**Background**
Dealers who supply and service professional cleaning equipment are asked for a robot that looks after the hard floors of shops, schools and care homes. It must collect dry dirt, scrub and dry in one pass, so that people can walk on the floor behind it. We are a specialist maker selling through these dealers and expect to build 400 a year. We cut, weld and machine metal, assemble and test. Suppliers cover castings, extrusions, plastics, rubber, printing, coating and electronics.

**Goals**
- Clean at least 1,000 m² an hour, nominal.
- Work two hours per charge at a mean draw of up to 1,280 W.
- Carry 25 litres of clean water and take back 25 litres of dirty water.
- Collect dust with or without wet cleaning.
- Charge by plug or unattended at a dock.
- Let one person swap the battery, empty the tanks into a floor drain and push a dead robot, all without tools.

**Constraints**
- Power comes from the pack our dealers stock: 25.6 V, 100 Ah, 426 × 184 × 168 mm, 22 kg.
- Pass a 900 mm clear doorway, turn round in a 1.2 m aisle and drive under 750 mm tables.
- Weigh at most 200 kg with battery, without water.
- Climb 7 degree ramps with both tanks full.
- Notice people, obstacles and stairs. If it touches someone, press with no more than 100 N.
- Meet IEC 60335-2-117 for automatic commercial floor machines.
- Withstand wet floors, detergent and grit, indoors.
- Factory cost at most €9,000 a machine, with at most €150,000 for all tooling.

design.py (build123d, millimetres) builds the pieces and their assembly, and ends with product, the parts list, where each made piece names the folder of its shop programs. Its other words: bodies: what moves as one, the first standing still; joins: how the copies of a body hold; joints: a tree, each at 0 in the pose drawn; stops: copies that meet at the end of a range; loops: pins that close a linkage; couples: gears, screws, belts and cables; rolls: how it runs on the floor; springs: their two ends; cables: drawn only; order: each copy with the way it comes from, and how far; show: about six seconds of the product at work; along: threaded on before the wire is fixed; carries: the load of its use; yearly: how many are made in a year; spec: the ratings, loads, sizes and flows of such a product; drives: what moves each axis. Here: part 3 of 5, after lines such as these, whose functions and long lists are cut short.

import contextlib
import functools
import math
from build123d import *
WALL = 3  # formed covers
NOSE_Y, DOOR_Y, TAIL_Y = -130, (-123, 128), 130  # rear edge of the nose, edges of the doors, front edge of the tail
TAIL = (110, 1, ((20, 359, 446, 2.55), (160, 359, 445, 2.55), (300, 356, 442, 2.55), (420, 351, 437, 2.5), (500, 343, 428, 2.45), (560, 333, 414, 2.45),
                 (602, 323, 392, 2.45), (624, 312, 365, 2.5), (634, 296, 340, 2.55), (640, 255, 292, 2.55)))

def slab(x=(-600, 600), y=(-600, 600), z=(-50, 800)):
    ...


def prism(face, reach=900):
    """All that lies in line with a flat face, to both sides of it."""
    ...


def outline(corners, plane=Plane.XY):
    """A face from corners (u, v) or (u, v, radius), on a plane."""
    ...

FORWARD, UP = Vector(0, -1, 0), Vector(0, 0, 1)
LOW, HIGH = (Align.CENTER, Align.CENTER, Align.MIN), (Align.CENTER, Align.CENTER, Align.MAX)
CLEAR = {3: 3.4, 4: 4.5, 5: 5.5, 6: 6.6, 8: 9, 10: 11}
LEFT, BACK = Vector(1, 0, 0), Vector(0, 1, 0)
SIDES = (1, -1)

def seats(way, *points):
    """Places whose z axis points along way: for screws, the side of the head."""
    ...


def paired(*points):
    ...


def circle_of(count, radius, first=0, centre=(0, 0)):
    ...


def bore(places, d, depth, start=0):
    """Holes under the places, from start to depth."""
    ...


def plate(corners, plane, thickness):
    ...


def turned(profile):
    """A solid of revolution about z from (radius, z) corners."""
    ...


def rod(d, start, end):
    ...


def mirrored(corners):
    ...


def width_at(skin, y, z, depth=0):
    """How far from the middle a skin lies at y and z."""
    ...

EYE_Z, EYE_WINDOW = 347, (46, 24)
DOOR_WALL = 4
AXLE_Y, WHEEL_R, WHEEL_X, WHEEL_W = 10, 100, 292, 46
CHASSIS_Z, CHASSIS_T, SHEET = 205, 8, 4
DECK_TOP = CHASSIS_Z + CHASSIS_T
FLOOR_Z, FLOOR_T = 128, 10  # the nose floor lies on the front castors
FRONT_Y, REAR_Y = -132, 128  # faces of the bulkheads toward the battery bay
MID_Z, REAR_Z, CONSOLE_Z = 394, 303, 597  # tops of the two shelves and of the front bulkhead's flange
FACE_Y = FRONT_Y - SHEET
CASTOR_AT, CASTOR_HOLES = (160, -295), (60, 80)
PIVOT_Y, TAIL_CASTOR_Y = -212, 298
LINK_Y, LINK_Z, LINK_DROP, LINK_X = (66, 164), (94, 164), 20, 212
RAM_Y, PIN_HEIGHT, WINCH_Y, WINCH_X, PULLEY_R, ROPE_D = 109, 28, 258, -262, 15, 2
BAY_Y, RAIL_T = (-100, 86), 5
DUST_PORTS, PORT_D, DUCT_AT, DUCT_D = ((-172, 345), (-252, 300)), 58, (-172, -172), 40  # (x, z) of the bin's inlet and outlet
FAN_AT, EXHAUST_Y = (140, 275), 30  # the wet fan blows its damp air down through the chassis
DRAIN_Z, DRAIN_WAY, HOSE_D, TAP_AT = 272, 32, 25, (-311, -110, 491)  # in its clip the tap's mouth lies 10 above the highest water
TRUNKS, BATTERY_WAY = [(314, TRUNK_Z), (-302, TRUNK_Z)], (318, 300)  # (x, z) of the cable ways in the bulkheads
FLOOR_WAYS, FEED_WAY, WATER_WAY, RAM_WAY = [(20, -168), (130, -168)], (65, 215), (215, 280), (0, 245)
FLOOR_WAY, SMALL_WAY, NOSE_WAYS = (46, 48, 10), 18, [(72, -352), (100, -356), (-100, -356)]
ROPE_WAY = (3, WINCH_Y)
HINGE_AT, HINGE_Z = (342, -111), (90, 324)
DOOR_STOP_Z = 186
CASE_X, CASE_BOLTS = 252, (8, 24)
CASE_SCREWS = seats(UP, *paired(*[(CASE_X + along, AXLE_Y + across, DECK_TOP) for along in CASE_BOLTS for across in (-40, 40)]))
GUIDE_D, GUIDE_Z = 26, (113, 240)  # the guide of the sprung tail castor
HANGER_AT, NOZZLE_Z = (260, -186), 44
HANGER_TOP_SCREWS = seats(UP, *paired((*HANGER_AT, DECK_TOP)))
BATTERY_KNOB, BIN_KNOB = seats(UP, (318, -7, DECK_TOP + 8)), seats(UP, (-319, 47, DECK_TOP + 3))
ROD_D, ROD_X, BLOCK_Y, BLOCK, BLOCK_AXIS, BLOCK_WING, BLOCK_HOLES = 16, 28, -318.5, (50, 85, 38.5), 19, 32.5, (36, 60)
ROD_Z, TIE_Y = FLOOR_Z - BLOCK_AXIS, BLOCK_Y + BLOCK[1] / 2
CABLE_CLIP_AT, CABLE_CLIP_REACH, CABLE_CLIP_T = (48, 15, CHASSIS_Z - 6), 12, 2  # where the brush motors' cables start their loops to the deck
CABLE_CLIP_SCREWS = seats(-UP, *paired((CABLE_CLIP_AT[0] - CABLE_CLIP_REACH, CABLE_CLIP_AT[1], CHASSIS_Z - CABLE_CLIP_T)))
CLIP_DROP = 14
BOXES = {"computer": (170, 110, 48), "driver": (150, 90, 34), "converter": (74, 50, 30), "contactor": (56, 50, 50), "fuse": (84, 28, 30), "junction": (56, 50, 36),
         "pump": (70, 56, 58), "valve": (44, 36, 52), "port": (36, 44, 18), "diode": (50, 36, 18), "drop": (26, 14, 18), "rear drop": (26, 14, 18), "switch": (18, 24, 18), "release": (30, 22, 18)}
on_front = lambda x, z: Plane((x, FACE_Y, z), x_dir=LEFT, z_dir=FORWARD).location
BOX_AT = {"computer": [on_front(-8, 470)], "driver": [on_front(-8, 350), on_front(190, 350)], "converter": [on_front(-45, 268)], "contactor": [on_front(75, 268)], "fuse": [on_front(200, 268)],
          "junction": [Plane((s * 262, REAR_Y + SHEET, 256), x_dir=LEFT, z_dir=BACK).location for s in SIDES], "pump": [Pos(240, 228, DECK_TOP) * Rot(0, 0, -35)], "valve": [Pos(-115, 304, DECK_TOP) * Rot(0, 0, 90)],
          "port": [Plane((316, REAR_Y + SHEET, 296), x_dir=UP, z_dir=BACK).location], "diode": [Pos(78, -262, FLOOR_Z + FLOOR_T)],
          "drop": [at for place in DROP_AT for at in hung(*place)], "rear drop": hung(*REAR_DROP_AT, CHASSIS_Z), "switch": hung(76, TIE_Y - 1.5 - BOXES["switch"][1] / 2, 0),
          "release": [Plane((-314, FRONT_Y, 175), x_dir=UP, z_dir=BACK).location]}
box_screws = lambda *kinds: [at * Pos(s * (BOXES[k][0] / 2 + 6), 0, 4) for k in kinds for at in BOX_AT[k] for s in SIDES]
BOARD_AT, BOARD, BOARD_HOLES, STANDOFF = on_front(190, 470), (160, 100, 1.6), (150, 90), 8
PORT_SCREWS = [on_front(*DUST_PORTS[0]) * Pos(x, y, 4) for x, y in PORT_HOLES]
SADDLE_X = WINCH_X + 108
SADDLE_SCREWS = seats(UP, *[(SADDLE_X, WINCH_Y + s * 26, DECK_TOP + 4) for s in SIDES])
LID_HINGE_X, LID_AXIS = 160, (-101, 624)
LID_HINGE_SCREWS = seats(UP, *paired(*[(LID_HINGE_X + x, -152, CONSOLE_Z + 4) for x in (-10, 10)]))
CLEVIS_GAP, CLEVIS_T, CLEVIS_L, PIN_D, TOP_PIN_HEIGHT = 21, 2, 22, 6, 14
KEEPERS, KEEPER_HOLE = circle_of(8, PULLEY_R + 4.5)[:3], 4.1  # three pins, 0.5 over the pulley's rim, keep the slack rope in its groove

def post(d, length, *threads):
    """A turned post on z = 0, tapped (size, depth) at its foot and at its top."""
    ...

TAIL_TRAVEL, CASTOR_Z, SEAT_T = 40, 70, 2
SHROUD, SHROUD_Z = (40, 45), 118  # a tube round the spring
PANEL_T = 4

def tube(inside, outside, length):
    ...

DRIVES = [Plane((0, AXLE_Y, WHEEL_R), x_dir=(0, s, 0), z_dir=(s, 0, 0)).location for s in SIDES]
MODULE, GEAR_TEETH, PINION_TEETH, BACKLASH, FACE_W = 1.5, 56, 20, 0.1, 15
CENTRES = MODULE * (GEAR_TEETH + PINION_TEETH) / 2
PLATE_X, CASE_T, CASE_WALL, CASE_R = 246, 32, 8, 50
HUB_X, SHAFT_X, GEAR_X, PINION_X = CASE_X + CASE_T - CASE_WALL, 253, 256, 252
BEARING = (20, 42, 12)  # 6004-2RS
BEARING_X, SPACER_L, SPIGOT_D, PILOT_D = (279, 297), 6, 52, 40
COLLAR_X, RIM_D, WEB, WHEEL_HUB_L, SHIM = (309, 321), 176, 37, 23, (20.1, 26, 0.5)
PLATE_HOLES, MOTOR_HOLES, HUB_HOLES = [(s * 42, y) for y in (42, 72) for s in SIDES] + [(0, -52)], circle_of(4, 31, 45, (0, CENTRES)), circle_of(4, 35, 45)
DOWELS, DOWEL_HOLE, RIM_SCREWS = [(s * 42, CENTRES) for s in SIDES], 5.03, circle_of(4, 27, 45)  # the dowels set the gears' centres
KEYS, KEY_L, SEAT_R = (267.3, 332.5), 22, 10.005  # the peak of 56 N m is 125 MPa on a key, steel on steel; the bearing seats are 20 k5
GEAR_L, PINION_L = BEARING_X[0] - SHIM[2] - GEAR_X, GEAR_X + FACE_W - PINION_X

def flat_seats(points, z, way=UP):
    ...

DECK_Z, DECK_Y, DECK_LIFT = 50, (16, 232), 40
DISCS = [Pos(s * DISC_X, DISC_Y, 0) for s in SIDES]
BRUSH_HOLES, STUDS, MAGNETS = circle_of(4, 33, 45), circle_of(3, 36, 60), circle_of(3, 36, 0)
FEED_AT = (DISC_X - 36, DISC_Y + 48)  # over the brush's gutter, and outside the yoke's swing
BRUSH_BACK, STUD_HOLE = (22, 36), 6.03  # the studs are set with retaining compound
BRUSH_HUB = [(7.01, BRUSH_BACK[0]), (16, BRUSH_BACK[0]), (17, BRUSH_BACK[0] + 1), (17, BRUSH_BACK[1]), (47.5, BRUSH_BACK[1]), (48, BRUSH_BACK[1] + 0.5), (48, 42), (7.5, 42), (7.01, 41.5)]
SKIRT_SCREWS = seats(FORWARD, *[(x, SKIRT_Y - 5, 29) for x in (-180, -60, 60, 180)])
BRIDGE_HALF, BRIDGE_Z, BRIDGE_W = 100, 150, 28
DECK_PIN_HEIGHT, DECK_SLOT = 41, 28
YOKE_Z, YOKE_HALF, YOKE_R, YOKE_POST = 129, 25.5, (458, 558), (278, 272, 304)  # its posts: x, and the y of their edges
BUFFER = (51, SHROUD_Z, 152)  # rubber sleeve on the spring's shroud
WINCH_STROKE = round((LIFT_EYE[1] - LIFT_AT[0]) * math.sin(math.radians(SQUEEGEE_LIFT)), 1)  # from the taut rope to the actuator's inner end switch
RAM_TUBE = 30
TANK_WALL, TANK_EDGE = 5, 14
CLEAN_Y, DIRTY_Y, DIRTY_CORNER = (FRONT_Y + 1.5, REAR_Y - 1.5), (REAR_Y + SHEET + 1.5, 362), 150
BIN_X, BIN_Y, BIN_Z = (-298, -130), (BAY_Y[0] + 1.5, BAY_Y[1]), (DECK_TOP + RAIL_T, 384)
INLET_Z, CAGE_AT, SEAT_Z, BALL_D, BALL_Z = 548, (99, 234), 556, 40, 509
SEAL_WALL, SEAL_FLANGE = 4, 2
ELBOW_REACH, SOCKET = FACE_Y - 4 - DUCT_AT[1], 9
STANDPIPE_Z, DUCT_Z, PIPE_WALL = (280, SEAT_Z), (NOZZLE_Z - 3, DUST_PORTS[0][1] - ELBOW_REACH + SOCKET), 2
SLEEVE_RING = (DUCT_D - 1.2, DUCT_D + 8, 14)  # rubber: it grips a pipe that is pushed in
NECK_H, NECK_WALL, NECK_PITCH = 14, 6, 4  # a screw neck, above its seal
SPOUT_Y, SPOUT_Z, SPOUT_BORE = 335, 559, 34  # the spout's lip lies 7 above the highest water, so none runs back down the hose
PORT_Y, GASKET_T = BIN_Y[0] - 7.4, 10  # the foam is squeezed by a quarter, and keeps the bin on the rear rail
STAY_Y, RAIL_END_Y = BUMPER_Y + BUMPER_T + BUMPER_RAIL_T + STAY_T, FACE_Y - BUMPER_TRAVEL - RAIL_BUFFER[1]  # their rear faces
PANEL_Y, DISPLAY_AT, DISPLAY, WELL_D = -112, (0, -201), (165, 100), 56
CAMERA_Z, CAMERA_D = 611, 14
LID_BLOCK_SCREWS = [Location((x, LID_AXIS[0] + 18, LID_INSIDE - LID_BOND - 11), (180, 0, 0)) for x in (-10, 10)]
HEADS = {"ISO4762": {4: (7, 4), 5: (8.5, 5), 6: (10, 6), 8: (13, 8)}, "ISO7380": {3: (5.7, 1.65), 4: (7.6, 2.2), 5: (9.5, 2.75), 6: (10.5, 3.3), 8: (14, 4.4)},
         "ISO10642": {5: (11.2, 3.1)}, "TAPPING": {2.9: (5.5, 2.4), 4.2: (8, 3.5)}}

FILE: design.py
def hexagon(across, z, height, mode=Mode.ADD):
    add(plate(circle_of(6, across / math.sqrt(3)), Plane.XY.offset(z), height), mode=mode)


def make_screw(standard, d, length):
    across, high = HEADS[standard][d]
    r, top = across / 2, 0 if standard == "ISO10642" else high
    tip = [(0.4, -length), (d / 2, 0.8 * d - length)] if standard == "TAPPING" else [(d / 2 - 0.5, -length), (d / 2, 0.5 - length)]
    head = {"ISO4762": [(d / 2, 0), (r, 0), (r, high - 0.5), (r - 0.4, high)], "ISO10642": [(d / 2, -high), (r, 0)]}.get(standard, [(d / 2, 0), (r, 0), (r, 0.5 * high, 0.3 * high), (0.45 * r, high)])
    with BuildPart() as screw:
        add(turned([(0, -length), *tip, *head, (0, top)]))
        hexagon(0.8 * d if standard == "ISO4762" else 0.55 * d, top - 0.55 * high, high, Mode.SUBTRACT)
    return screw.part


def make_ring(bore_, outside, width):
    """A washer, a seal or a ring of a bearing."""
    return tube(bore_, outside, width)


def make_round(d, height, align=LOW):
    with BuildPart() as part:
        Cylinder(d / 2, height, align=align)
        chamfer(part.edges(), 0.2)
    return part.part


NUTS = {6: (10, 5.2), 8: (13, 6.8)}


def make_nut(d):
    with BuildPart() as nut:
        hexagon(NUTS[d][0], 0, NUTS[d][1])
        Hole(d / 2)
    return nut.part


def make_clip(bore_, outside, thickness, gap):
    """An E-clip, open toward -y."""
    with BuildPart() as clip:
        add(make_ring(bore_, outside, thickness))
        Box(gap, outside, 10, align=(Align.CENTER, Align.MAX, Align.CENTER), mode=Mode.SUBTRACT)
    return clip.part


def make_shaft_circlip(groove, thickness, back, lug, wide, gap, eye):
    inner, across = groove / 2, gap / 2 + wide / 2
    with BuildPart() as clip:
        with BuildSketch() as flat:
            with Locations((0, 0.2 * back)):
                Circle(inner + 0.8 * back)
            with Locations(*[(s * across, -0.6 * inner) for s in SIDES]):
                Rectangle(wide, inner + lug, align=(Align.CENTER, Align.MAX))
            Circle(inner + lug, mode=Mode.INTERSECT)
            Circle(inner, mode=Mode.SUBTRACT)
            Rectangle(gap, inner + 2 * lug, align=(Align.CENTER, Align.MAX), mode=Mode.SUBTRACT)
            fillet(flat.vertices(), 0.15 * back)
            with Locations(*[(s * across, -math.sqrt((inner + lug - eye) ** 2 - across**2)) for s in SIDES]):
                Circle(eye / 2, mode=Mode.SUBTRACT)
        extrude(amount=thickness)
    return clip.part


def make_bore_circlip(groove, thickness, back, lug, gap, eye):
    outer = groove / 2
    reach, across = outer - lug + eye, gap / 2 + eye
    turn = math.asin(across / reach)
    with BuildPart() as clip:
        with BuildSketch() as flat:
            Circle(outer + back)
            with Locations((0, -0.2 * back)):
                Circle(outer - 0.8 * back, mode=Mode.SUBTRACT)
            with Locations(Rot(0, 0, math.degrees(turn)) * Pos(-gap / 4, -outer)):
                Rectangle(2 * eye + gap / 2, 2 * lug)
            mirror(about=Plane.YZ)
            Circle(outer, mode=Mode.INTERSECT)
            Rectangle(gap, 2 * outer, align=(Align.CENTER, Align.MAX), mode=Mode.SUBTRACT)
            fillet(flat.vertices(), 0.2 * back)
            with Locations(*[(s * across, -reach * math.cos(turn)) for s in SIDES]):
                Circle(eye / 2, mode=Mode.SUBTRACT)
        extrude(amount=thickness)
    return clip.part


def make_key(width, length):
    with BuildPart() as key:
        with BuildSketch():
            SlotOverall(length, width)
        extrude(amount=width)
    return key.part


def make_revolved(profile):
    with BuildPart() as part:
        add(turned(profile))
    return part.part


def make_bush(bore_, length, rim):
    """It is sold 0.06 over the size of its seat."""
    inside, outside = bore_ / 2 + 0.03, bore_ / 2 + 1.03
    return make_revolved([(inside, 1), (rim / 2, 1), (rim / 2, 0), (outside, 0), (outside, 1 - length), (inside, 1 - length)])


SHOULDER = 8


def make_shoulder_screw():
    with BuildPart() as screw:
        add(turned([(0, -11), (2.5, -11), (3, -10.5), (3, 0), (4, 0), (4, SHOULDER), (6.5, SHOULDER), (6.5, SHOULDER + 5), (6, SHOULDER + 5.5), (0, SHOULDER + 5.5)]))
        hexagon(4, SHOULDER + 2.2, 5, Mode.SUBTRACT)
    return screw.part


FORK_PIN, LIFT_PIN = (PIN_D, CLEVIS_GAP + 2 * CLEVIS_T + 0.3, 5, 0.7), (10, 2 * YOKE_HALF + 0.3, 8, 1)  # diameter, grip, and the groove of its E-clip


def make_clevis_pin(d, grip, groove, clip):
    r, end = d / 2 - 0.02, -grip - clip - 0.05
    return make_revolved([(0, 2), (r + 1.5, 2), (r + 2, 1.5), (r + 2, 0), (r, 0), (r, -grip), (groove / 2, -grip), (groove / 2, end), (r, end), (r, end - 1.5), (r - 0.5, end - 2), (0, end - 2)])


def make_standoff():
    with BuildPart() as standoff:
        hexagon(5.5, 0, STANDOFF)
        Cylinder(1.5, SHEET, align=HIGH)
        bore(flat_seats([(0, 0)], STANDOFF), 3, 6)
    return standoff.part


def make_star_knob(stud):
    with BuildPart() as knob:
        with BuildSketch(Plane.XY.offset(10)) as star:
            Circle(16)
            with PolarLocations(18, 7):
                Circle(4.8, mode=Mode.SUBTRACT)
            fillet(star.vertices(), 1.9)
        extrude(amount=11)
        chamfer(knob.edges().group_by(Axis.Z)[-1], 1)
        Cylinder(6, 10, align=LOW)
        Cylinder(3, stud, align=HIGH)
    return knob.part


def make_ball_bush():
    """Its seat lies on z = 0, and its rod runs along y."""
    width, length, height = BLOCK
    with BuildPart() as block:
        add(plate(mirrored([(width / 2, 0), (width / 2, BLOCK_WING), (12.6, BLOCK_WING), (9.8, height)]), Plane.XZ.offset(-length / 2), length))
        ends = seats(BACK, (0, length / 2, BLOCK_AXIS)) + seats(FORWARD, (0, -length / 2, BLOCK_AXIS))
        bore(ends, 28, 5.5)
        bore(ends[:1], ROD_D + 0.04, length)
        with GridLocations(*BLOCK_HOLES, 2, 2):
            Cylinder(2.15, height, align=LOW, mode=Mode.SUBTRACT)
    return block.part


ROD_L, ROD_THREAD = TIE_Y - STAY_Y, 18


def make_bumper_rod():
    return post(ROD_D, ROD_L, (8, ROD_THREAD), (8, ROD_THREAD))


def make_foot(d, height):
    return make_revolved([(0, 0), (0, -height), (0.42 * d, -height), (d / 2, 0)])


def make_ball():
    with BuildPart() as ball:
        Sphere(BALL_D / 2)
    return ball.part


# ---------------------------------------------------------------- motors
# A wheel's gear motor, from its flange at z = 0 toward -z: (diameter, length) of gearbox, motor, brake and encoder
WHEEL_MOTOR = [(76, 56), (76, 72), (72, 32), (56, 20)]
BRUSH_MOTOR = [(80, 58), (86, 102)]
PINION_END, PINION_KEY_Z = PINION_X - PLATE_X + PINION_L, PINION_X - PLATE_X + PINION_L / 2


def can(stack, k, way):
    start = sum(length for _, length in stack[:k])
    r, end = stack[k][0] / 2, start + stack[k][1]
    return turned([(0, way * start), (r - 1, way * start), (r, way * (start + 1)), (r, way * (end - 1.5)), (r - 1.5, way * end), (0, way * end)])


def make_wheel_gearbox():
    with BuildPart() as gearbox:
        add(can(WHEEL_MOTOR, 0, -1))
        Cylinder(PILOT_D / 2 - 0.02, 5, align=LOW)
        bore(flat_seats([(0, 0)], 5), 18.2, 30)
        bore(flat_seats([(x, y - CENTRES) for x, y in MOTOR_HOLES], 0), 5, 10)
    return gearbox.part


def make_wheel_motor_part(k):
    with BuildPart() as part:
        add(can(WHEEL_MOTOR, k, -1))
    return part.part


BRAKE_PIVOT, BRAKE_ARM, BRAKE_SWING, BRAKE_STOP_Z = Vector(-42, 0, -150), 40, 12, -134


def make_wheel_brake():
    """With the fork of its hand release, and the bar that the cable's sheath bears on."""
    x, _, z = BRAKE_PIVOT
    with BuildPart() as brake:
        add(can(WHEEL_MOTOR, 2, -1))
        for s in SIDES:
            add(slab((x - 5, -33), sorted((s * 3.1, s * 6)), (z - 5, z + 5)))
        add(rod(5, (x, -6, z), (x, 6, z)))
        add(slab((x - BRAKE_ARM - 6, -33), (-5, 5), (BRAKE_STOP_Z, BRAKE_STOP_Z + 4)))
        bore(flat_seats([(x - BRAKE_ARM, 0)], BRAKE_STOP_Z + 4), 5.2, 4)
    return brake.part


def make_brake_lever():
    x, _, z = BRAKE_PIVOT
    with BuildPart() as lever:
        with BuildSketch(Plane.XZ):
            with Locations((x - BRAKE_ARM / 2, z)):
                SlotCenterToCenter(BRAKE_ARM, 10)
            with Locations((x, z)):
                Circle(2.55, mode=Mode.SUBTRACT)
        extrude(amount=3, both=True)
    return lever.part


RELEASE_ARM, RELEASE_REST, RELEASE_SWING, RELEASE_T = 62, 35, 100, 6


def make_release_base():
    top, base = BOXES["release"][2], make_box(BOXES["release"])
    with BuildPart() as unit:
        add(base)
        add(turned([(0, top), (4, top), (4, top + RELEASE_T + 0.2), (6, top + RELEASE_T + 0.2), (6, top + RELEASE_T + 2), (0, top + RELEASE_T + 2)]))
    return unit.part


def make_release_lever():
    """Swung out past its centre it holds both brakes off, so that the robot can be pushed; the door shuts only with the brakes on."""
    with BuildPart() as lever:
        with BuildSketch(Plane.XY.offset(BOXES["release"][2] + 0.1)):
            with PolarLocations(RELEASE_ARM / 2, 1, 180 - RELEASE_REST):
                SlotCenterToCenter(RELEASE_ARM, 14)
            Circle(4.05, mode=Mode.SUBTRACT)
        extrude(amount=RELEASE_T)
    return lever.part


def make_wheel_motor_shaft():
    neck, end = PINION_X - PLATE_X, PINION_END
    seat = Plane((4, 0, PINION_KEY_Z), x_dir=UP, z_dir=LEFT).location * make_key(5, 18)
    with BuildPart() as shaft:
        add(turned([(0, -24.9), (9, -24.9), (9, neck), (7, neck), (7, end), (6.7, end), (6.7, end + 1.1), (7, end + 1.1), (7, end + 2.5), (6.5, end + 3), (0, end + 3)]))
        add(seat, mode=Mode.SUBTRACT)
    return shaft.part


def make_brush_gearbox():
    with BuildPart() as gearbox:
        add(can(BRUSH_MOTOR, 0, 1))
        Cylinder(PILOT_D / 2, SHEET, align=HIGH)
        bore(flat_seats([(0, 0)], -SHEET, -UP), 20.2, 30)
        bore(flat_seats(BRUSH_HOLES, 0, -UP), 6, 12)
    return gearbox.part


def make_brush_motor():
    with BuildPart() as motor:
        add(can(BRUSH_MOTOR, 1, 1))
    return motor.part


BRUSH_KEY_Z = 32


def make_brush_motor_shaft():
    end, neck = BRUSH_BACK[0] + 0.5, BRUSH_HUB[-2][1]
    seat = Plane((4, 0, BRUSH_KEY_Z), x_dir=UP, z_dir=LEFT).location * make_key(5, 16)
    with BuildPart() as shaft:
        add(turned([(0, end), (6.5, end), (7, end + 0.5), (7, neck), (10, neck), (10, DECK_Z + 25.9), (0, DECK_Z + 25.9)]))
        add(seat, mode=Mode.SUBTRACT)
        bore(flat_seats([(0, 0)], end, -UP), 5, 13)
    return shaft.part


def make_brush_back():
    low, top = BRUSH_BACK
    with BuildPart() as back:
        add(turned([(17.3, low), (143, low), (143, top - 5), (136, top), (66, top), (64, top - 8), (56, top - 8), (54, top), (17.3, top)]))
        bore(flat_seats(STUDS, top), 6.6, 10)
        bore(flat_seats(circle_of(8, 60), top), 7, top - low)  # the gutter drains onto the floor
    return back.part


def make_bristles():
    with BuildPart() as bristles:
        add(turned([(70, 0), (149, 0), (140, BRUSH_BACK[0]), (74, BRUSH_BACK[0])]))
        with PolarLocations(110, 18):
            Box(100, 3, 2 * BRUSH_BACK[0] - 4, mode=Mode.SUBTRACT)
    return bristles.part


RAM_SHUT, RAM_ROD, RAM_MOTOR = 145, 20, (38, 34, 58)  # pin to pin; the motor's offset, diameter and length


def make_actuator():
    """Its rear pin lies along x at the origin, and its rod leaves along z."""
    offset_, d, length = RAM_MOTOR
    with BuildPart() as housing:
        with BuildSketch(Plane.XY.offset(14)):
            with Locations((-offset_ / 2, 0)):
                SlotCenterToCenter(offset_, 42)
        extrude(amount=30)
        fillet(housing.edges().filter_by(Plane.XY), 2.5)
        Box(RAM_ROD, RAM_ROD, 14, align=LOW)
        Cylinder(RAM_ROD / 2, RAM_ROD, rotation=(0, 90, 0))
        add(rod(RAM_TUBE, (0, 0, 44), (0, 0, RAM_SHUT - 17)))
        add(rod(d, (-offset_, 0, 44), (-offset_, 0, 44 + length)))
        bore(flat_seats([(0, 0)], RAM_SHUT), RAM_ROD + 0.3, RAM_SHUT - 42)
        bore(seats(LEFT, (20, 0, 0)), PIN_D + 0.2, 40)
    return housing.part


def make_actuator_rod():
    with BuildPart() as ram:
        add(rod(RAM_ROD, (0, 0, 44 - RAM_SHUT), (0, 0, RAM_ROD / 2)))
        chamfer(ram.edges().group_by(Axis.Z)[-1], 2)
        bore(seats(LEFT, (20, 0, 0)), PIN_D + 0.2, 40)
    return ram.part


def blower(d, height, ears):
    with BuildPart() as fan:
        add(turned([(0, 0), (d / 2, 0), (d / 2, height, 6), (0, height)]))
        with BuildSketch():
            with PolarLocations(ears[0] - 6, 3, ears[1]):
                SlotCenterToCenter(12, 12)
        extrude(amount=4)
        bore(flat_seats(circle_of(3, *ears), 4), CLEAR[4], 4)
    return fan.part


def make_wet_fan():
    height, shell = STANDPIPE_Z[0] - DECK_TOP, blower(120, STANDPIPE_Z[0] - DECK_TOP, (66, 70))
    socket = SLEEVE_RING[1] / 2
    with BuildPart() as fan:
        add(shell)
        add(turned([(socket, height), (socket + 3, height), (socket + 3, height + SLEEVE_RING[2]), (socket, height + SLEEVE_RING[2])]))
        bore(flat_seats([(0, 0)], height), DUCT_D - 2 * PIPE_WALL, 25)
        bore(flat_seats([(0, EXHAUST_Y)], 0, -UP), DUCT_D, 25)
    return fan.part


def make_dry_fan():
    reach, shell = FACE_Y - PORT_Y, blower(100, 66, (58, 90))
    with BuildPart() as fan:
        add(shell)
        with Locations((0, 0, 33)):
            with PolarLocations(50, 12, 105):  # outlet slots
                Box(8, 14, 22, mode=Mode.SUBTRACT)
        add(turned([(0, 0), (25, 0), (25, reach + 3), (PORT_D / 2, reach + 3), (PORT_D / 2, reach), (0, reach)]))
        bore(flat_seats([(0, 0)], reach, -UP), 44, 20 - reach)
    return fan.part


# ---------------------------------------------------------------- castors
# wheel diameter and width, height, trail, room between the legs, sheet, axle, diameter and depth of the head
BIG_CASTOR, SMALL_CASTOR, STEM, TAIL_STEM = (100, 32, FLOOR_Z, 38, 44, 2.5, 10, 64, 13), (50, 18, CASTOR_Z, 22, 22, 2, 6, 36, 4.2), 30, 15


def castor_axle(size):
    return Vector(0, size[3], size[0] / 2 - size[2])


def make_castor_plate():
    with BuildPart() as top:
        with BuildSketch():
            RectangleRounded(85, 100, 7.5)
            with GridLocations(*CASTOR_HOLES, 2, 2):
                Circle(4.5, mode=Mode.SUBTRACT)
        extrude(amount=-3)
        add(turned([(0, -3), (23, -3), (30, -8), (30, -12.8), (6, -12.8), (6, -15.7), (9, -15.7), (7, -18.7), (0, -18.7)]))
    return top.part


def make_castor_stem(length):
    return make_revolved([(0, length), (3.2, length), (4, length - 0.8), (4, 0), (18, 0, 2), (18, -4), (6, -4), (6, -6.4), (8.5, -6.4), (8.5, -8.4), (0, -8.4)])


def make_castor_fork(size):
    _, _, _, _, room, t, pin, head, deep = size
    _, y, z = castor_axle(size)
    with BuildPart() as fork:
        with BuildSketch(Plane.YZ.offset(room / 2)):
            with Locations((0, -deep - t / 2)):
                Rectangle(0.7 * head, t)
            with Locations((y, z)):
                Circle(1.3 * pin)
            make_hull()
        extrude(amount=t)
        add(Solid.extrude(outline(circle_of(6, 0.9 * pin, centre=(y, z)), Plane.YZ.offset(room / 2 + t)), (0.6 * pin, 0, 0)))
        mirror(about=Plane.YZ)
        with BuildSketch(Plane.XY.offset(-deep)):
            Circle(head / 2)
            Rectangle(room + 2 * t, 0.7 * head)
            Circle(6.1, mode=Mode.SUBTRACT)
        extrude(amount=-t)
        add(rod(pin, (-room / 2, y, z), (room / 2, y, z)))
    return fork.part


def make_castor_wheel(size):
    r, w, hub, pin = size[0] / 2, size[1] / 2, size[4] / 2 - 0.2, size[6] / 2 + 0.1
    half = [(pin, hub), (2.2 * pin, hub), (2.2 * pin, w / 2), (0.7 * r, w / 2), (0.75 * r, w), (r, w, w / 3)]
    return make_revolved([*half, *((c[0], -c[1], *c[2:]) for c in half[::-1])])


# ---------------------------------------------------------------- electrics and water fittings
BATTERY_X, BATTERY_Z = (-127, 299), (DECK_TOP + RAIL_T, 386)
LIDAR, SONAR, CONTACT_BLOCK, LIGHT = (70, 62), (32, 16, 48), (92, 40, 36), (48, 12, 5)  # the lidar's beam passes 7 over the sonars
PAD_TRAVEL = 20


PLUG_AT, PLUG_L = Vector(BATTERY_X[1] + 13, -70, 300), 22


def plug_nose(play):
    """It enters along +y, and a ridge on each side clicks in."""
    return prism(outline(mirrored([(7 + play, 0), (7 + play, 8 - play), (7.6 + play, 8 - play), (7 + play, 14 + play)]))) & slab(z=(-14 - play, 14 + play))


def make_battery_plug():
    with BuildPart() as plug:
        Box(18, PLUG_L, 34, align=(Align.CENTER, Align.MAX, Align.CENTER))
        fillet(plug.edges().filter_by(Axis.Y), 3)
        add(plug_nose(0))
    return plug.part


def make_battery():
    x, y = BATTERY_X[1], BATTERY_KNOB[0].position.Y
    with BuildPart() as battery:
        add(slab(BATTERY_X, (BAY_Y[0] + 1, BAY_Y[1] - 1), BATTERY_Z))
        chamfer(battery.edges(), 2)
        add(slab((x - 10, x + 31), (y - 14, y + 14), (DECK_TOP, DECK_TOP + 8)))  # lug for the knob
        add(slab((x, x + 24), (PLUG_AT.Y, PLUG_AT.Y + 36), (PLUG_AT.Z - 18, PLUG_AT.Z + 18)))  # socket
        add(plug_nose(0.1).translate(PLUG_AT), mode=Mode.SUBTRACT)
        add(slab((x - 28, x), (-45, 45), (335, 365)), mode=Mode.SUBTRACT)  # grip
        bore(BATTERY_KNOB, CLEAR[6], 8)
    return battery.part


def make_box(size, fins=0):
    """A unit with two mounting tabs."""
    length, width, height = size
    with BuildPart() as unit:
        Box(length, width, height, align=LOW)
        fillet(unit.edges().filter_by(Axis.Z), 3)
        chamfer(unit.edges().group_by(Axis.Z)[-1], 1)
        with BuildSketch():
            RectangleRounded(length + 24, 12, 4)
        extrude(amount=4)
        bore(flat_seats([(s * (length / 2 + 6), 0) for s in SIDES], 4), CLEAR[4], 4)
        if fins:
            with Locations((0, 0, height)):
                with GridLocations((length - 16) / fins, 0, fins, 1):
                    Box(0.6 * (length - 16) / fins, width, 14, mode=Mode.SUBTRACT)
    return unit.part


def make_charge_port():
    """Its mouth, under a rubber flap, looks along +y."""
    length, width, height = BOXES["port"]
    base = make_box(BOXES["port"])
    with BuildPart() as port:
        add(base)
        with BuildSketch(Plane((0, width / 2, height / 2), x_dir=LEFT, z_dir=BACK)):
            RectangleRounded(length - 7, height - 4, 3)
        extrude(amount=2)
    return port.part


def make_dock_housing():
    base = make_box(CONTACT_BLOCK)
    with BuildPart() as housing:
        add(base)
        bore(flat_seats([(0, 0)], CONTACT_BLOCK[2]), 20.2, 32)
    return housing.part

def make_dock_pads():
    length, width, height = CONTACT_BLOCK
    with BuildPart() as pads:
        add(rod(20, (0, 0, height - 30), (0, 0, height)))
        with Locations((0, 0, height)):
            Box(length - 8, width - 8, 4, align=LOW)
            with GridLocations(length / 2, 0, 2, 1):
                Box(28, 24, 8, align=LOW)
    return pads.part


def make_pump():
    length, width, height = BOXES["pump"]
    base = make_box((length, width, 12))
    with BuildPart() as pump:
        add(base)
        add(rod(36, (-length / 2, 0, 28), (length / 2 - 22, 0, 28)))  # motor
        add(rod(48, (length / 2 - 22, 0, 28), (length / 2, 0, 28)))  # roller head
        for s in SIDES:
            add(rod(7, (length / 2 - 11, s * 16, 28), (length / 2 - 11, s * 16, height)))
    return pump.part


def make_valve():
    length, width, height = BOXES["valve"]
    base = make_box((length, width, 22))
    with BuildPart() as valve:
        add(base)
        add(rod(28, (0, 0, 22), (0, 0, height)))  # coil
        for x in (-12, 0, 12):  # inlet and two outlets
            add(rod(6, (x, 0, 13), (x, -width / 2 - 6, 13)))
    return valve.part


def make_lidar():
    with BuildPart() as lidar:
        add(turned([(0, 0), (LIDAR[0] / 2, 0), (LIDAR[0] / 2, 36), (LIDAR[0] / 2 - 3, 37), (LIDAR[0] / 2 - 6, LIDAR[1], 3), (0, LIDAR[1])]))
        bore(flat_seats([(24, 0), (-24, 0)], 0, -UP), 4, 8)
    return lidar.part


def make_sonar():
    with BuildPart() as sonar:
        Box(*SONAR, align=LOW)
        fillet(sonar.edges().filter_by(Axis.Y).group_by(Axis.Z)[-1], 6)
        add(rod(12, (0, 0, SONAR[2] - 6.5), (0, -SONAR[1] / 2 - 4, SONAR[2] - 6.5)))
        bore(flat_seats([(10, 0), (-10, 0)], 0, -UP), 4, 8)
    return sonar.part


def make_light():
    with BuildPart() as light:
        Box(*LIGHT, align=LOW)
        fillet(light.edges().filter_by(Axis.Z), 3)
    return light.part


def make_display():
    with BuildPart() as display:
        Box(*DISPLAY, PANEL_T, align=LOW)
        fillet(display.edges().filter_by(Axis.Z), 2)
        Box(DISPLAY[0] + 12, DISPLAY[1] + 12, 14, align=HIGH)
    return display.part


def make_camera():
    with BuildPart() as camera:
        Box(28, 12, 10, align=HIGH)
        add(turned([(0, 0), (CAMERA_D / 2, 0), (CAMERA_D / 2, 22), (4.5, 22), (4, 20.5), (0, 21.5)]))
    return camera.part


def make_rear_sensor():
    with BuildPart() as sensor:
        with BuildSketch():
            SlotOverall(EYE_WINDOW[0] + 8, EYE_WINDOW[1] + 8)
        extrude(amount=-12)
        with BuildSketch():
            SlotOverall(EYE_WINDOW[0] - 0.2, EYE_WINDOW[1] - 0.2)
        extrude(amount=WALL + 2)
        with BuildSketch(Plane.XY.offset(WALL + 2)):
            SlotOverall(EYE_WINDOW[0] - 5, EYE_WINDOW[1] - 5)
            SlotOverall(EYE_WINDOW[0] - 8, EYE_WINDOW[1] - 8, mode=Mode.SUBTRACT)
            Circle(3.5)
        extrude(amount=-1.5, mode=Mode.SUBTRACT)
    return sensor.part


# 22 mm panel switches; the cup's floor is z = 0. The stop button stands 9 proud, and 4 when it has latched; fingers have 8 round it to twist it free.
STOP_RISE, SELECTOR_RISE, STOP_TRAVEL, COLLAR = 39, 31, 5, (29.5, 11)


def make_switch_body():
    r, high = COLLAR[0] / 2, COLLAR[1]
    return make_revolved([(0, -13), (11, -13), (11, 0), (r, 0), (r, high, 1.2), (9.15, high), (9.15, 4), (0, 4)])


def make_stop_head():
    with BuildPart() as head:
        add(turned([(0, 4 + STOP_TRAVEL), (9, 4 + STOP_TRAVEL), (9, 20), (20, 20, 1.5), (20, STOP_RISE, 6), (0, STOP_RISE)]))
        with BuildSketch(Plane.XY.offset(STOP_RISE)):  # three arcs show the way to turn
            for a in (0, 120, 240):
                SlotArc(Edge.make_circle(7.6, start_angle=a, end_angle=a + 75), 1.6)
        extrude(amount=-0.7, mode=Mode.SUBTRACT)
    return head.part


def make_selector():
    with BuildPart() as knob:
        add(turned([(0, 4.1), (9, 4.1), (9, COLLAR[1] + 0.2), (16, COLLAR[1] + 0.2), (16, SELECTOR_RISE, 1.5), (0, SELECTOR_RISE)]))
        with BuildSketch(Plane.XY.offset(SELECTOR_RISE)):
            RectangleRounded(7, 26, 3)
        extrude(amount=9, taper=3)
    return knob.part


def make_contact_block():
    with BuildPart() as block:
        Box(COLLAR[0], COLLAR[0], 6, align=HIGH)
        with Locations((0, 0, -6)):
            with GridLocations(10, 0, 2, 1):
                Box(9.7, 38, 28, align=HIGH)
    return block.part


LOCK_L, LOCK_FLATS, CAM = 16, 16, (35, 16, 2)


def make_lock_barrel():
    with BuildPart() as barrel:
        add(turned([(6.55, -LOCK_L), (9.5, -LOCK_L), (9.5, 0), (11.5, 0), (11.5, 1.5), (10.5, 2.5), (6.55, 2.5)]))
        with GridLocations(0, LOCK_FLATS + 4, 1, 2):
            Box(20, 4, LOCK_L, align=HIGH, mode=Mode.SUBTRACT)
    return barrel.part


def make_lock_plug():
    with BuildPart() as plug:
        add(rod(13, (0, 0, -LOCK_L - 0.2), (0, 0, 2.5)))
        Box(2.3, 7.8, 24, mode=Mode.SUBTRACT)  # keyway
    return plug.part


def make_lock_cam():
    with BuildPart() as cam:
        add(plate([(-8, -8, 7), (CAM[0], -8, 3), (CAM[0], 8, 3), (-8, 8, 7)], Plane.XY.offset(-LOCK_L - 0.2 - CAM[2]), CAM[2]))
        hexagon(8, -LOCK_L - 5.7, 3.5)
    return cam.part


def make_lock_nut():
    with BuildPart() as nut:
        hexagon(22, 0, 3)
        Hole(9.5)
    return nut.part


def make_hinge_foot():
    """The fixed half of a concealed torque hinge, about its axis along x."""
    z = CONSOLE_Z - LID_AXIS[1]
    holes = [(at.position.X - LID_HINGE_X, at.position.Y - LID_AXIS[0]) for at in LID_HINGE_SCREWS if at.position.X > 0]
    with BuildPart() as foot:
        add(plate(mirrored([(17, holes[0][1] - 7, 3), (17, holes[0][1] + 8, 3), (6, -25), (6, 4)]), Plane.XY.offset(z), 4))
        add(slab((-6, 6), (-3.5, 4), (z, 0)))
        add(rod(10, (-6, 0, 0), (6, 0, 0)))
        add(rod(6, (-17, 0, 0), (17, 0, 0)))
        bore(flat_seats(holes, z + 4), CLEAR[4], 4)
    return foot.part


def make_hinge_leaf():
    z = LID_BLOCK_SCREWS[0].position.Z - LID_AXIS[1]
    with BuildPart() as leaf:
        add(plate(mirrored([(18, 0), (18, 25, 3)]), Plane.XY.offset(z), 3))
        add(rod(10, (-18, 0, 0), (18, 0, 0)))
        add(slab((-6.2, 6.2), (-6, 6), (-6, 6)), mode=Mode.SUBTRACT)
        bore(seats(LEFT, (18, 0, 0)), 6.04, 36)
        bore([Pos(0, -LID_AXIS[0], -LID_AXIS[1]) * at for at in LID_BLOCK_SCREWS], CLEAR[3], 3)
    return leaf.part


SEAL_L = TANK_WALL + 2 * SEAL_FLANGE
SPIGOT_L = SEAL_L + 4


def barbed(r):
    """A spigot that is pushed through a tank's seal, from its tip to the seal's outer face."""
    return [(r - 0.5, -SPIGOT_L), (r + 0.5, -SEAL_L - 1), (r + 0.5, -SEAL_L - 0.2), (r, -SEAL_L - 0.2), (r, 0)]


def make_tank_neck(d):
    """It is pushed into its seal for good. The step in its mouth takes a basket's rim."""
    r, inside = d / 2, d / 2 - NECK_WALL
    return make_revolved([(inside, -SPIGOT_L), *barbed(r), (r + 7, 0), (r + 7, 3), (r, 3), (r, NECK_H), (r - 3, NECK_H), (r - 3, NECK_H - 2), (inside, NECK_H - 2)])


def make_tank_cap(d, vent=0):
    """A screw cap with a sunken grip; it seals on the neck's mouth."""
    r, top = d / 2, NECK_H + 3
    with BuildPart() as cap:
        add(turned([(0, 0), (r - 9, 0), (r - 9, NECK_H), (r, NECK_H), (r, 4), (r + 4, 4), (r + 4, top, 2), (r - 12, top), (r - 12, 3), (0, 3)]))
        with Locations((0, 0, 3)):
            Box(2 * r - 22, 10, top - 3, align=LOW)
        if vent:
            bore(flat_seats([(0, r / 2)], 3), vent, 3)
    return cap.part


def make_level_switch(length):
    float_ = [(3, 23 - length), (7.5, 23 - length), (7.5, 3 - length), (3, 3 - length)]
    return make_revolved([(0, 9), (4, 9), (4, 4), (11, 4), (11, 0), *barbed(8)[::-1], (3, -SPIGOT_L), *float_, (3, -length), (0, -length)])


def make_elbow(foot, stem, outside, reach, tail, thickness):
    """An elbow for a hose. Its foot is a profile about z, and its tail points to +x."""
    with BuildPart() as elbow:
        add(turned([(0, foot[0][1]), *foot, (foot[-1][0] + 4, 0), (foot[-1][0] + 4, 3), (0, 3)]))
        for wall, mode in ((0, Mode.ADD), (thickness, Mode.SUBTRACT)):
            add(rod(stem - 2 * wall, (0, 0, foot[0][1] if wall else 0), (0, 0, reach)), mode=mode)
            add(rod(outside - 2 * wall, (0, 0, reach), (tail, 0, reach)), mode=mode)
            with Locations((0, 0, reach)):
                Sphere(stem / 2 + 0.5 - wall, mode=mode)
    return elbow.part


def make_suction_elbow():
    """Its spigot runs on inside the tank, for the spout."""
    end = SPOUT_Y + 2.5 - DIRTY_Y[1] - SEAL_FLANGE
    return make_elbow([(19.5, end), (20, end + 1), (20, -SPIGOT_L), *barbed(20)[1:]], 40, 38, 24, 45, 3)


def make_pipe_elbow():
    """A solvent-weld elbow with its sockets toward +y and -z."""
    bend, r = ELBOW_REACH - SOCKET, DUCT_D / 2
    socket = make_ring(DUCT_D + 0.1, DUCT_D + 5, SOCKET)
    with BuildPart() as elbow:
        with BuildSketch(Plane.XY.offset(-bend)):
            Circle(r + 0.6)
            Circle(r - PIPE_WALL, mode=Mode.SUBTRACT)
        revolve(axis=Axis((0, bend, -bend), (-1, 0, 0)), revolution_arc=90)
        with Locations(*[at for way in (BACK, -UP) for at in seats(way, way * bend)]):
            add(socket)
    return elbow.part


def make_strainer():
    with BuildPart() as strainer:
        add(turned([(5, -SPIGOT_L), *barbed(8), (12, 0), (12, 38, 4), (0, 38), (0, 35), (9, 35), (9, 3), (5, 3)]))
        add(rod(7, (9.5, 0, 28), (24, 0, 28)))
        add(rod(4, (7, 0, 28), (24, 0, 28)), mode=Mode.SUBTRACT)
    return strainer.part


BULKHEAD_FOOT = [(HOSE_D / 2, -22), (HOSE_D / 2, -8), (15.5, -8), (16.5, -SHEET - 1), (16.5, -SHEET - 0.1), (DRAIN_WAY / 2, -SHEET - 0.1), (DRAIN_WAY / 2, 0)]
TAP_D, TAP_STEM_Z, DRAIN_BORE, BEND_REACH = 30, 20, 21, 21


def make_drain_tap():
    """It stands along z, with its hose tail downward."""
    r, inside = HOSE_D / 2, DRAIN_BORE / 2
    with BuildPart() as tap_:
        add(turned([(inside, -32), (r, -32), (r, -10), (TAP_D / 2, -10), (TAP_D / 2, 38, 2), (r, 38), (r, 54), (inside, 54)]))
        add(rod(14, (11, 0, TAP_STEM_Z), (21, 0, TAP_STEM_Z)))
        bore(seats(LEFT, (21, 0, TAP_STEM_Z)), 8.1, 8)
        bore(seats(LEFT, (21, 0, TAP_STEM_Z)), 10.1, 8, 5.9)
    return tap_.part


def make_drain_tap_lever():
    """Shut, it lies across the tap."""
    with BuildPart() as lever:
        with BuildSketch(Plane.YZ.offset(21.1)):
            with Locations((0, TAP_STEM_Z)):
                SlotOverall(36, 12)
        extrude(amount=3)
        add(rod(8, (13.1, 0, TAP_STEM_Z), (22, 0, TAP_STEM_Z)))
        add(rod(10, (13.1, 0, TAP_STEM_Z), (15, 0, TAP_STEM_Z)))
    return lever.part


def make_tap_clip():
    """About the tap's axis, with its base toward +y."""
    back = TAP_AT[1] - FRONT_Y
    with BuildPart() as clip:
        with BuildSketch():
            Circle(TAP_D / 2 + 2)
            Rectangle(12, back, align=(Align.CENTER, Align.MIN))
            Circle(TAP_D / 2, mode=Mode.SUBTRACT)
            Rectangle(TAP_D - 1.4, TAP_D, align=(Align.CENTER, Align.MAX), mode=Mode.SUBTRACT)
        extrude(amount=8, both=True)
        add(slab((-6, 6), (back - 3, back), (-20, 0)))
        bore(seats(FORWARD, (0, back - 3, -CLIP_DROP)), CLEAR[4], 3)
    return clip.part


def make_cable_clip():
    """About its cable, which runs along y; its tab points to -x."""
    top = CHASSIS_Z - CABLE_CLIP_AT[2]
    with BuildPart() as clip:
        with BuildSketch(Plane.XZ):
            Circle(top - 0.5)
            with Locations((0, top)):
                Rectangle(CABLE_CLIP_REACH + 6, CABLE_CLIP_T, align=(Align.MAX, Align.MAX))
            Circle(4, mode=Mode.SUBTRACT)
        extrude(amount=5, both=True)
        bore(flat_seats([(-CABLE_CLIP_REACH, 0)], top), CLEAR[4], CABLE_CLIP_T)
    return clip.part


def make_hose_cuff():
    """The end of a drain hose, with its worm-drive clamp."""
    with BuildPart() as cuff:
        Cylinder(HOSE_D / 2 + 3.2, 9)
        with Locations((HOSE_D / 2 + 5, 0)):
            Box(6, 14, 9)
        Hole(HOSE_D / 2 - 0.3)
    return cuff.part


def make_grommet(hole, bore_, panel):
    r, b, lip = hole / 2, bore_ / 2, SEAL_FLANGE
    return make_revolved([(b, -lip), (r + 3, -lip), (r + 3, 0), (r, 0), (r, panel), (r + 2, panel), (r, panel + lip), (b, panel + lip)])


def make_tank_seal(spigot):
    return make_grommet(spigot + 2 * SEAL_WALL + 0.4, spigot - 1, TANK_WALL)


def make_edge_trim():
    """It lines a cable way in the chassis."""
    width, depth, radius = FLOOR_WAY
    with BuildPart() as trim:
        for grow, z, height, mode in ((2, -1.5, 1.5, Mode.ADD), (0, 0, CHASSIS_T, Mode.ADD), (2, CHASSIS_T, 1.5, Mode.ADD), (-1.5, -1.5, CHASSIS_T + 3, Mode.SUBTRACT)):
            with BuildSketch(Plane.XY.offset(z)):
                RectangleRounded(width + 2 * grow, depth + 2 * grow, radius + grow)
            extrude(amount=height, mode=mode)
    return trim.part


FILTER_COLLAR = [(18, 0), (22.6, 0), (22.6, TANK_WALL), (26, TANK_WALL), (26, 8), (18, 8)]
FILTER = [(18, 8), (33, 8), (33, 68), (0, 68), (0, 64), (18, 64)]
SOCK_Z = (BALL_Z - BALL_D / 2 - 2.5, SEAT_Z - 3)
FOAM_SOCK = [(0, SOCK_Z[0]), (0, SOCK_Z[0] - 5), (29, SOCK_Z[0] - 5), (29, SOCK_Z[1]), (23.5, SOCK_Z[1]), (23.5, SOCK_Z[0])]
FAIRLEAD = [(2, CHASSIS_T + 2), (2, 2, 6), (10, -4), (12, -4), (12, 0), (9, 0), (9, CHASSIS_T + 0.1), (9.5, CHASSIS_T + 0.1), (8.5, CHASSIS_T + 2)]  # it flares for the squeegee's swing
FEED_FITTING = [(1.5, -4), (3, -4), (3, 0), (6, 0), (6, 16), (3, 16), (3, 6), (1.5, 6)]
ROPE_STOP, ROPE_CLAMP = (ROPE_D, 8, 10), (ROPE_D, 12, 10)


# ---------------------------------------------------------------- assembly, in the order in which it is built
PLACES, BODIES, JOINS, STEPS = {}, {"frame": []}, [], [[]]
HERE, FLIP, DOWN, RIGHT = [Location()], Rot(180, 0, 0), -UP, -LEFT
HANDS = {1: "left", -1: "right"}
SCREW_NAMES = {"ISO4762": "Cap screw M", "ISO7380": "Button screw M", "ISO10642": "Countersunk screw M", "TAPPING": "Tapping screw "}
SCREWS = {}


def put(piece, places, on="frame"):
    """Adds copies of a piece to a body, and gives their names."""
    first = len(PLACES.setdefault(piece, []))
    PLACES[piece] += places
    copies = [f"{piece}-{first + k + 1}" for k in range(len(places))]
    BODIES.setdefault(on, []).extend(copies)
    return copies


def listed(vector):
    return [round(v, 4) + 0.0 for v in vector]


def step(copies, *moves, **words):
    """The moves lead from the copies' place outward."""
    way = {"path": [listed(m) for m in moves]} if len(moves) > 1 else {"from": listed(moves[0].normalized()), "travel": round(moves[0].length, 1)} if moves else {}
    STEPS[-1].append({"put": copies, **way, **words})


def join(copies, how, *others):
    JOINS.extend([copy, other, how] for copy in copies for other in others)


def fit(piece, places, *moves, on="frame", by=None):
    copies = put(piece, places, on)
    step(copies, *moves)
    if by:
        join(copies, *by)
    return copies


def axis_of(place):
    return Plane(place).z_dir


def each_along(piece, places, travel, on="frame", by=None, then=()):
    """Each copy comes in along its own z axis."""
    ways = {}
    for copy, at in zip(put(piece, places, on), places):
        ways.setdefault(tuple(listed(axis_of(at))), []).append(copy)
    for way, copies in ways.items():
        step(copies, Vector(way) * travel, *then)
        if by:
            join(copies, *by)
    return [copy for copies in ways.values() for copy in copies]


def screw(standard, d, length, places, on="frame", then=()):
    """Machine screws in metal are set with medium thread locker."""
    name = f"{SCREW_NAMES[standard]}{d}x{length}"
    SCREWS[name] = (standard, d, length)
    return each_along(name, places, length + 4, on, then=then)


@contextlib.contextmanager
def group(name, *moves):
    STEPS.append([])
    yield
    steps = STEPS.pop()
    STEPS[-1].append({"group": name, "steps": steps})
    step([f"@{name}"], *moves)


def key_at(radius, z):
    return Plane((radius, 0, z), x_dir=UP, z_dir=LEFT).location


def pin_through(at, size, piece, clip, on, way, then=()):
    """A clevis pin whose head is at the place, and its E-clip."""
    each_along(piece, [at], size[1] + 8, on, then=then)
    fit(clip, [at * Pos(0, 0, -size[1] - size[3] - 0.02)], way * 14, on=on)


def across(point, way, up):
    """A place with z along way and y along up."""
    return Plane(point, x_dir=Vector(up).cross(way), z_dir=way).location


# Frame
CHASSIS = fit("Chassis", HERE)
FRONT = fit("Front bulkhead", HERE, UP * 200, by=("weld", *CHASSIS))
REAR = fit("Rear bulkhead", HERE, UP * 200, by=("weld", *CHASSIS))
MID = fit("Mid shelf", HERE, UP * 260, by=("weld", *FRONT, *REAR))
fit("Bin guide", [Plane((sum(BIN_X) / 2, BIN_Y[1] + SHEET, MID_Z - SHEET), x_dir=LEFT, z_dir=FORWARD).location], DOWN * 20, RIGHT * 240, by=("weld", *MID))
fit("Rear shelf", HERE, BACK * 250, by=("weld", *CHASSIS, *REAR))
GUIDE = fit("Castor guide", [Pos(0, TAIL_CASTOR_Y, GUIDE_Z[0])], DOWN * 220, by=("weld", *CHASSIS))
SHROUD_COPY = fit("Spring shroud", [Pos(0, TAIL_CASTOR_Y, SHROUD_Z)], DOWN * 220, by=("weld", *CHASSIS))
fit("Drip roof", HERE, FORWARD * 200, by=("weld", *FRONT))
fit("Link hanger", [Plane((s * (LINK_X - 3) - 3, LINK_Y[0], 0), x_dir=BACK, z_dir=LEFT).location for s in SIDES], DOWN * 200, by=("weld", *CHASSIS))
fit("Hinge lug", [Pos(HINGE_AT[0], HINGE_AT[1], z - 6) for z in HINGE_Z], LEFT * 90, by=("weld", *FRONT))
fit("Hinge lug", [Location((-HINGE_AT[0], HINGE_AT[1], z), (0, 180, 0)) for z in HINGE_Z], RIGHT * 90, by=("weld", *FRONT))
DOOR_INSIDE = width_at(TAIL, TAIL_Y, DOOR_STOP_Z, DOOR_WALL)
STOP_X = DOOR_INSIDE - 3.1
for s in SIDES:
    fit("Door stop", [Plane((s * (STOP_X - SHEET / 2) - SHEET / 2, REAR_Y, DOOR_STOP_Z), x_dir=BACK, z_dir=LEFT).location], LEFT * s * 40, by=("weld", *REAR))
RAM_TOP, RAM_FOOT = Vector(0, RAM_Y, MID_Z - SHEET - TOP_PIN_HEIGHT), Vector(0, RAM_Y, BRIDGE_Z + DECK_PIN_HEIGHT)
WINCH, PULLEY_AT = Vector(WINCH_X, WINCH_Y, DECK_TOP + PIN_HEIGHT), Vector(ROPE_WAY[0] - PULLEY_R, WINCH_Y, DECK_TOP + PIN_HEIGHT)
WINCH_EYE = WINCH + LEFT * (RAM_SHUT + WINCH_STROKE)
fit("Top clevis", [Pos(0, RAM_Y, MID_Z - SHEET) * FLIP], DOWN * 20, LEFT * 400, by=("weld", *MID))
fit("Clevis", [Location((WINCH.X, WINCH.Y, DECK_TOP), (0, 0, 90))], RIGHT * 100, by=("weld", *CHASSIS))
BRACKET = fit("Pulley bracket", [Location((PULLEY_AT.X, PULLEY_AT.Y, DECK_TOP), (0, 0, 90))], LEFT * 340, by=("weld", *CHASSIS))
fit("Cable grommet", seats(FORWARD, *[(x, FRONT_Y, z) for x, z in (*TRUNKS, BATTERY_WAY)]), BACK * 20, by=("snap", *FRONT))
fit("Cable grommet", seats(BACK, *[(x, REAR_Y, z) for x, z in (*TRUNKS, WATER_WAY, RAM_WAY)]), FORWARD * 20, by=("snap", *REAR))
fit("Edge trim", [Pos(x, y, CHASSIS_Z) for x, y in FLOOR_WAYS], DOWN * 200, by=("snap", *CHASSIS))
fit("Tube grommet", [Pos(s * FEED_WAY[0], FEED_WAY[1], CHASSIS_Z) for s in SIDES], DOWN * 200, by=("snap", *CHASSIS))
fit("Cable clip", [Location(at, (0, 0, turn)) for at, turn in zip(paired(CABLE_CLIP_AT), (0, 180))], DOWN * 200)
screw("ISO7380", 4, 8, CABLE_CLIP_SCREWS)
fit("Fairlead", [Pos(*ROPE_WAY, CHASSIS_Z)], DOWN * 200, by=("snap", *CHASSIS))
FOOT_BUSH = each_along("Bush 16", seats(DOWN, (0, TAIL_CASTOR_Y, GUIDE_Z[0])), 20, by=("press", *GUIDE))
GUIDE_BUSH = each_along("Bush 16", seats(UP, (0, TAIL_CASTOR_Y, GUIDE_Z[1])), 20, by=("press", *GUIDE), then=[LEFT * 340])
fit("Swing buffer", [Pos(0, TAIL_CASTOR_Y, BUFFER[1])], DOWN * 140, by=("glue", *SHROUD_COPY))

# Lift actuators
FORK_HALF = CLEVIS_GAP / 2 + CLEVIS_T
HANGING = lambda point: Plane(point, x_dir=LEFT, z_dir=DOWN).location
LYING = lambda point: Plane(point, x_dir=FORWARD, z_dir=LEFT).location
with group("squeegee actuator", LEFT * 25, BACK * 38, RIGHT * 40, BACK * 160):
    step(put("Squeegee actuator", [LYING(WINCH)]) + put("Squeegee actuator rod", [LYING(WINCH_EYE)], "squeegee rod"))
    fit("Actuator saddle", [Pos(SADDLE_X, WINCH_Y, DECK_TOP)], LEFT * 90)
    with group("rope fork", LEFT * 40):
        fork = Plane(WINCH_EYE + LEFT * PIN_HEIGHT, x_dir=BACK, z_dir=RIGHT).location
        fit("Rope fork", [fork], on="squeegee rod")
        fit("Rope stop", [fork * Pos(0, 0, CLEVIS_T)], UP * 30, on="squeegee rod")
    screw("ISO4762", 6, 30, seats(FORWARD, WINCH_EYE + FORWARD * (RAM_ROD / 2 + CLEVIS_T)), "squeegee rod")
    each_along("Nut M6", seats(BACK, WINCH_EYE + BACK * (RAM_ROD / 2 + CLEVIS_T)), 10, "squeegee rod")
screw("ISO4762", 4, 10, SADDLE_SCREWS)
pin_through(across(WINCH + BACK * -FORK_HALF, FORWARD, UP), FORK_PIN, "Fork pin", "E-clip 5", "frame", UP)
fit("Cable pulley", [across(PULLEY_AT, BACK, UP)], UP * 35, LEFT * 120, BACK * 150, on="pulley")
pin_through(across(PULLEY_AT + BACK * -FORK_HALF, FORWARD, UP), FORK_PIN, "Fork pin", "E-clip 5", "frame", UP)
each_along("Keeper pin", seats(FORWARD, *[PULLEY_AT + (u, 12, v) for u, v in KEEPERS]), 28, by=("glue", *BRACKET))
step(put("Deck actuator", [HANGING(RAM_TOP)], "deck actuator") + put("Deck actuator rod", [HANGING(RAM_FOOT)], "deck rod"), Vector(0, -36, 36), LEFT * 420,
     turn={"at": [0, RAM_Y, CHASSIS_Z + CHASSIS_T / 2], "axis": [1, 0, 0], "angle": 45})
pin_through(across(RAM_TOP + LEFT * FORK_HALF, LEFT, FORWARD), FORK_PIN, "Fork pin", "E-clip 5", "frame", FORWARD)

# Scrub deck
with group("deck", DOWN * 240):
    DECK = fit("Deck", HERE, on="deck")
    BRIDGE = fit("Lift bridge", [Pos(0, RAM_Y, 0)], UP * 130, on="deck", by=("weld", *DECK))
    fit("Deck clevis", [Pos(0, RAM_Y, BRIDGE_Z)], UP * 50, on="deck", by=("weld", *BRIDGE))
    fit("Splash skirt", HERE, FORWARD * 30, on="deck")
    fit("Skirt strap", HERE, FORWARD * 30, on="deck")
    screw("ISO7380", 4, 10, SKIRT_SCREWS, "deck")
    each_along("Feed fitting", seats(UP, *paired((*FEED_AT, DECK_Z))), 150, "deck")
    for s, disc in zip(SIDES, DISCS):
        name, top = f"{HANDS[s]} brush", [disc * Pos(0, 0, DECK_Z)]
        step(put("Brush gearbox", top, "deck") + put("Brush motor", top, "deck") + put("Brush motor shaft", [disc], name), UP * 200)
        screw("ISO7380", 6, 12, [disc * at for at in flat_seats(BRUSH_HOLES, DECK_Z - SHEET, DOWN)], "deck")
        fit("Key 5x5x16", [disc * key_at(4, BRUSH_KEY_Z)], LEFT * 10, DOWN * 50, on=name)
        with group(f"{name} hub", DOWN * 50):
            hub = fit("Brush hub", [disc], on=name)
            fit("Drive stud", [disc * Pos(x, y, BRUSH_HUB[-2][1] - 14) for x, y in STUDS], DOWN * 25, on=name, by=("glue", *hub))
            fit("Magnet", [disc * Pos(x, y, BRUSH_BACK[1]) for x, y in MAGNETS], DOWN * 25, on=name, by=("glue", *hub))
        fit("Washer 5x20", [disc * Pos(0, 0, BRUSH_BACK[0] - 1.2)], DOWN * 30, on=name)
        screw("ISO4762", 5, 12, [disc * Pos(0, 0, BRUSH_BACK[0] - 1.2) * FLIP], name)
pin_through(across(RAM_FOOT + LEFT * FORK_HALF, LEFT, FORWARD), FORK_PIN, "Fork pin", "E-clip 5", "deck rod", FORWARD, [DOWN * 20, FORWARD * 130, DOWN * 200])
LINKS = {f"{level_} {HANDS[s]} link": (s, z) for s in SIDES for level_, z in zip(("lower", "upper"), LINK_Z)}
for name, (s, z) in LINKS.items():
    eyes = [(LINK_Y[0], z), (LINK_Y[1], z - LINK_DROP)]
    with group(name, LEFT * s * 30, DOWN * 200):
        link = fit("Deck link", [Plane((s * (LINK_X + 4.25), *eyes[0]), x_dir=Vector(0, LINK_Y[1] - LINK_Y[0], -LINK_DROP), z_dir=LEFT).location], on=name)
        each_along("Bush 8", seats(LEFT * -s, *[(s * (LINK_X + 1.25), *eye) for eye in eyes]), 15, name, ("press", *link))
    for eye, on in zip(eyes, ("frame", "deck")):
        each_along("Shoulder screw", seats(LEFT * s, (s * LINK_X, *eye)), 24, on)
    each_along("Nut M6", seats(RIGHT * s, (s * (LINK_X - SHEET), *eyes[1])), 7.5, "deck", then=[BACK * 240])

# Wheel drives, and the lever that frees their brakes. Gear case and motor plate are closed with sealant on a fill of grease.
step(put("Brake release", BOX_AT["release"]) + put("Brake release lever", BOX_AT["release"], "brake release"), RIGHT * 90)
screw("ISO4762", 4, 8, box_screws("release"))
BRAKES = [drive * Location((0, CENTRES, PLATE_X), (0, 0, 90 - 90 * s)) for s, drive in zip(SIDES, DRIVES)]
for s, drive, brake in zip(SIDES, DRIVES, BRAKES):
    wheel, pinion, out = f"{HANDS[s]} wheel", f"{HANDS[s]} pinion", LEFT * s
    at = lambda *zs: [drive * Pos(0, 0, z) for z in zs]
    on_face = lambda points, z, way: [drive * place for place in flat_seats(points, z, way)]
    motor = drive * Pos(0, CENTRES, PLATE_X)
    rotor = motor * Rot(0, 0, 180 / PINION_TEETH)
    with group(f"{HANDS[s]} drive", out * 330):
        hub = fit("Bearing hub", at(HUB_X))
        for k, x in enumerate(BEARING_X):
            outer, inner = put("Bearing outer ring", at(x)), put("Bearing inner ring", at(x), wheel)
            step(outer + inner, out * 60)
            if k == 0:
                fit("Bearing spacer", at(x + BEARING[2]), out * 50, on=wheel)
        fit("Circlip 42", at(COLLAR_X[0] + 0.05), out * 30, by=("snap", *hub))
        fit("Shaft seal", at(HUB_X + 36), out * 30, by=("press", *hub))
        shaft = fit("Wheel shaft", at(SHAFT_X), out * 90, on=wheel)
        join([f"Bearing inner ring-{len(PLACES['Bearing inner ring']) - k}" for k in (0, 1)], "press", *shaft)
        case = fit("Gear case", at(CASE_X), out * -60)
        each_along("Case dowel", on_face(DOWELS, CASE_X + 6, DOWN), 16, by=("glue", *case))
        fit("Shim", at(GEAR_X + GEAR_L), out * -50, on=wheel)
        screw("ISO4762", 6, 16, on_face(HUB_HOLES, HUB_X + 16, UP))
        fit("Key 6x6x22", [drive * key_at(6.5, KEYS[0])], BACK * s * 4, out * -40, on=wheel)
        fit("Wheel gear", at(GEAR_X), out * -50, on=wheel)
        fit("Circlip 20", at(GEAR_X - 1.25), out * -20, on=wheel, by=("snap", *shaft))
        with group(f"{HANDS[s]} gear motor", out * -50):
            unit = [copy for piece in ("Wheel gearbox", "Wheel motor", "Wheel encoder") for copy in put(piece, [motor])]
            unit += put("Wheel brake", [brake]) + put("Brake lever", [brake], f"{HANDS[s]} brake lever")
            output = put("Wheel motor shaft", [rotor], pinion)
            step(unit + output)
            fit("Motor plate", at(PLATE_X), out * 50)
            screw("ISO7380", 5, 12, on_face(MOTOR_HOLES, CASE_X, UP))
            fit("Key 5x5x18", [rotor * key_at(4, PINION_KEY_Z)], Plane(rotor).x_dir * 8, out * 30, on=pinion)
            fit("Pinion", [rotor * Pos(0, 0, PINION_X - PLATE_X)], out * 40, on=pinion)
            fit("Circlip 14", [rotor * Pos(0, 0, PINION_END + 0.05)], out * 20, on=pinion, by=("snap", *output))
        screw("ISO4762", 5, 16, on_face(PLATE_HOLES, PLATE_X, DOWN))
        fit("Key 6x6x22", [drive * key_at(6.5, KEYS[1])], BACK * s * 8, out * 40, on=wheel)
        fit("Wheel hub", at(COLLAR_X[1]), out * 40, on=wheel)
        fit("Washer 8x24", at(COLLAR_X[1] + WHEEL_HUB_L), out * 20, on=wheel)
        screw("ISO7380", 8, 16, at(COLLAR_X[1] + WHEEL_HUB_L + 2), wheel)
        with group(wheel, out * 70):
            rim = fit("Wheel rim", at(WHEEL_X), on=wheel)
            fit("Tyre", at(WHEEL_X), out * 60, on=wheel, by=("glue", *rim))
        screw("ISO7380", 6, 16, on_face(RIM_SCREWS, WHEEL_X + WHEEL_W, UP), wheel)
screw("ISO7380", 8, 20, CASE_SCREWS)

# Dry air: elbow, fan and duct
fit("Nozzle hanger", [Pos(at) for at in paired((*HANGER_AT, NOZZLE_Z))], DOWN * 220)
screw("ISO7380", 8, 20, HANGER_TOP_SCREWS)
PORT = fit("Port flange", [on_front(*DUST_PORTS[0])], FORWARD * 320)
screw("ISO4762", 4, 8, PORT_SCREWS)
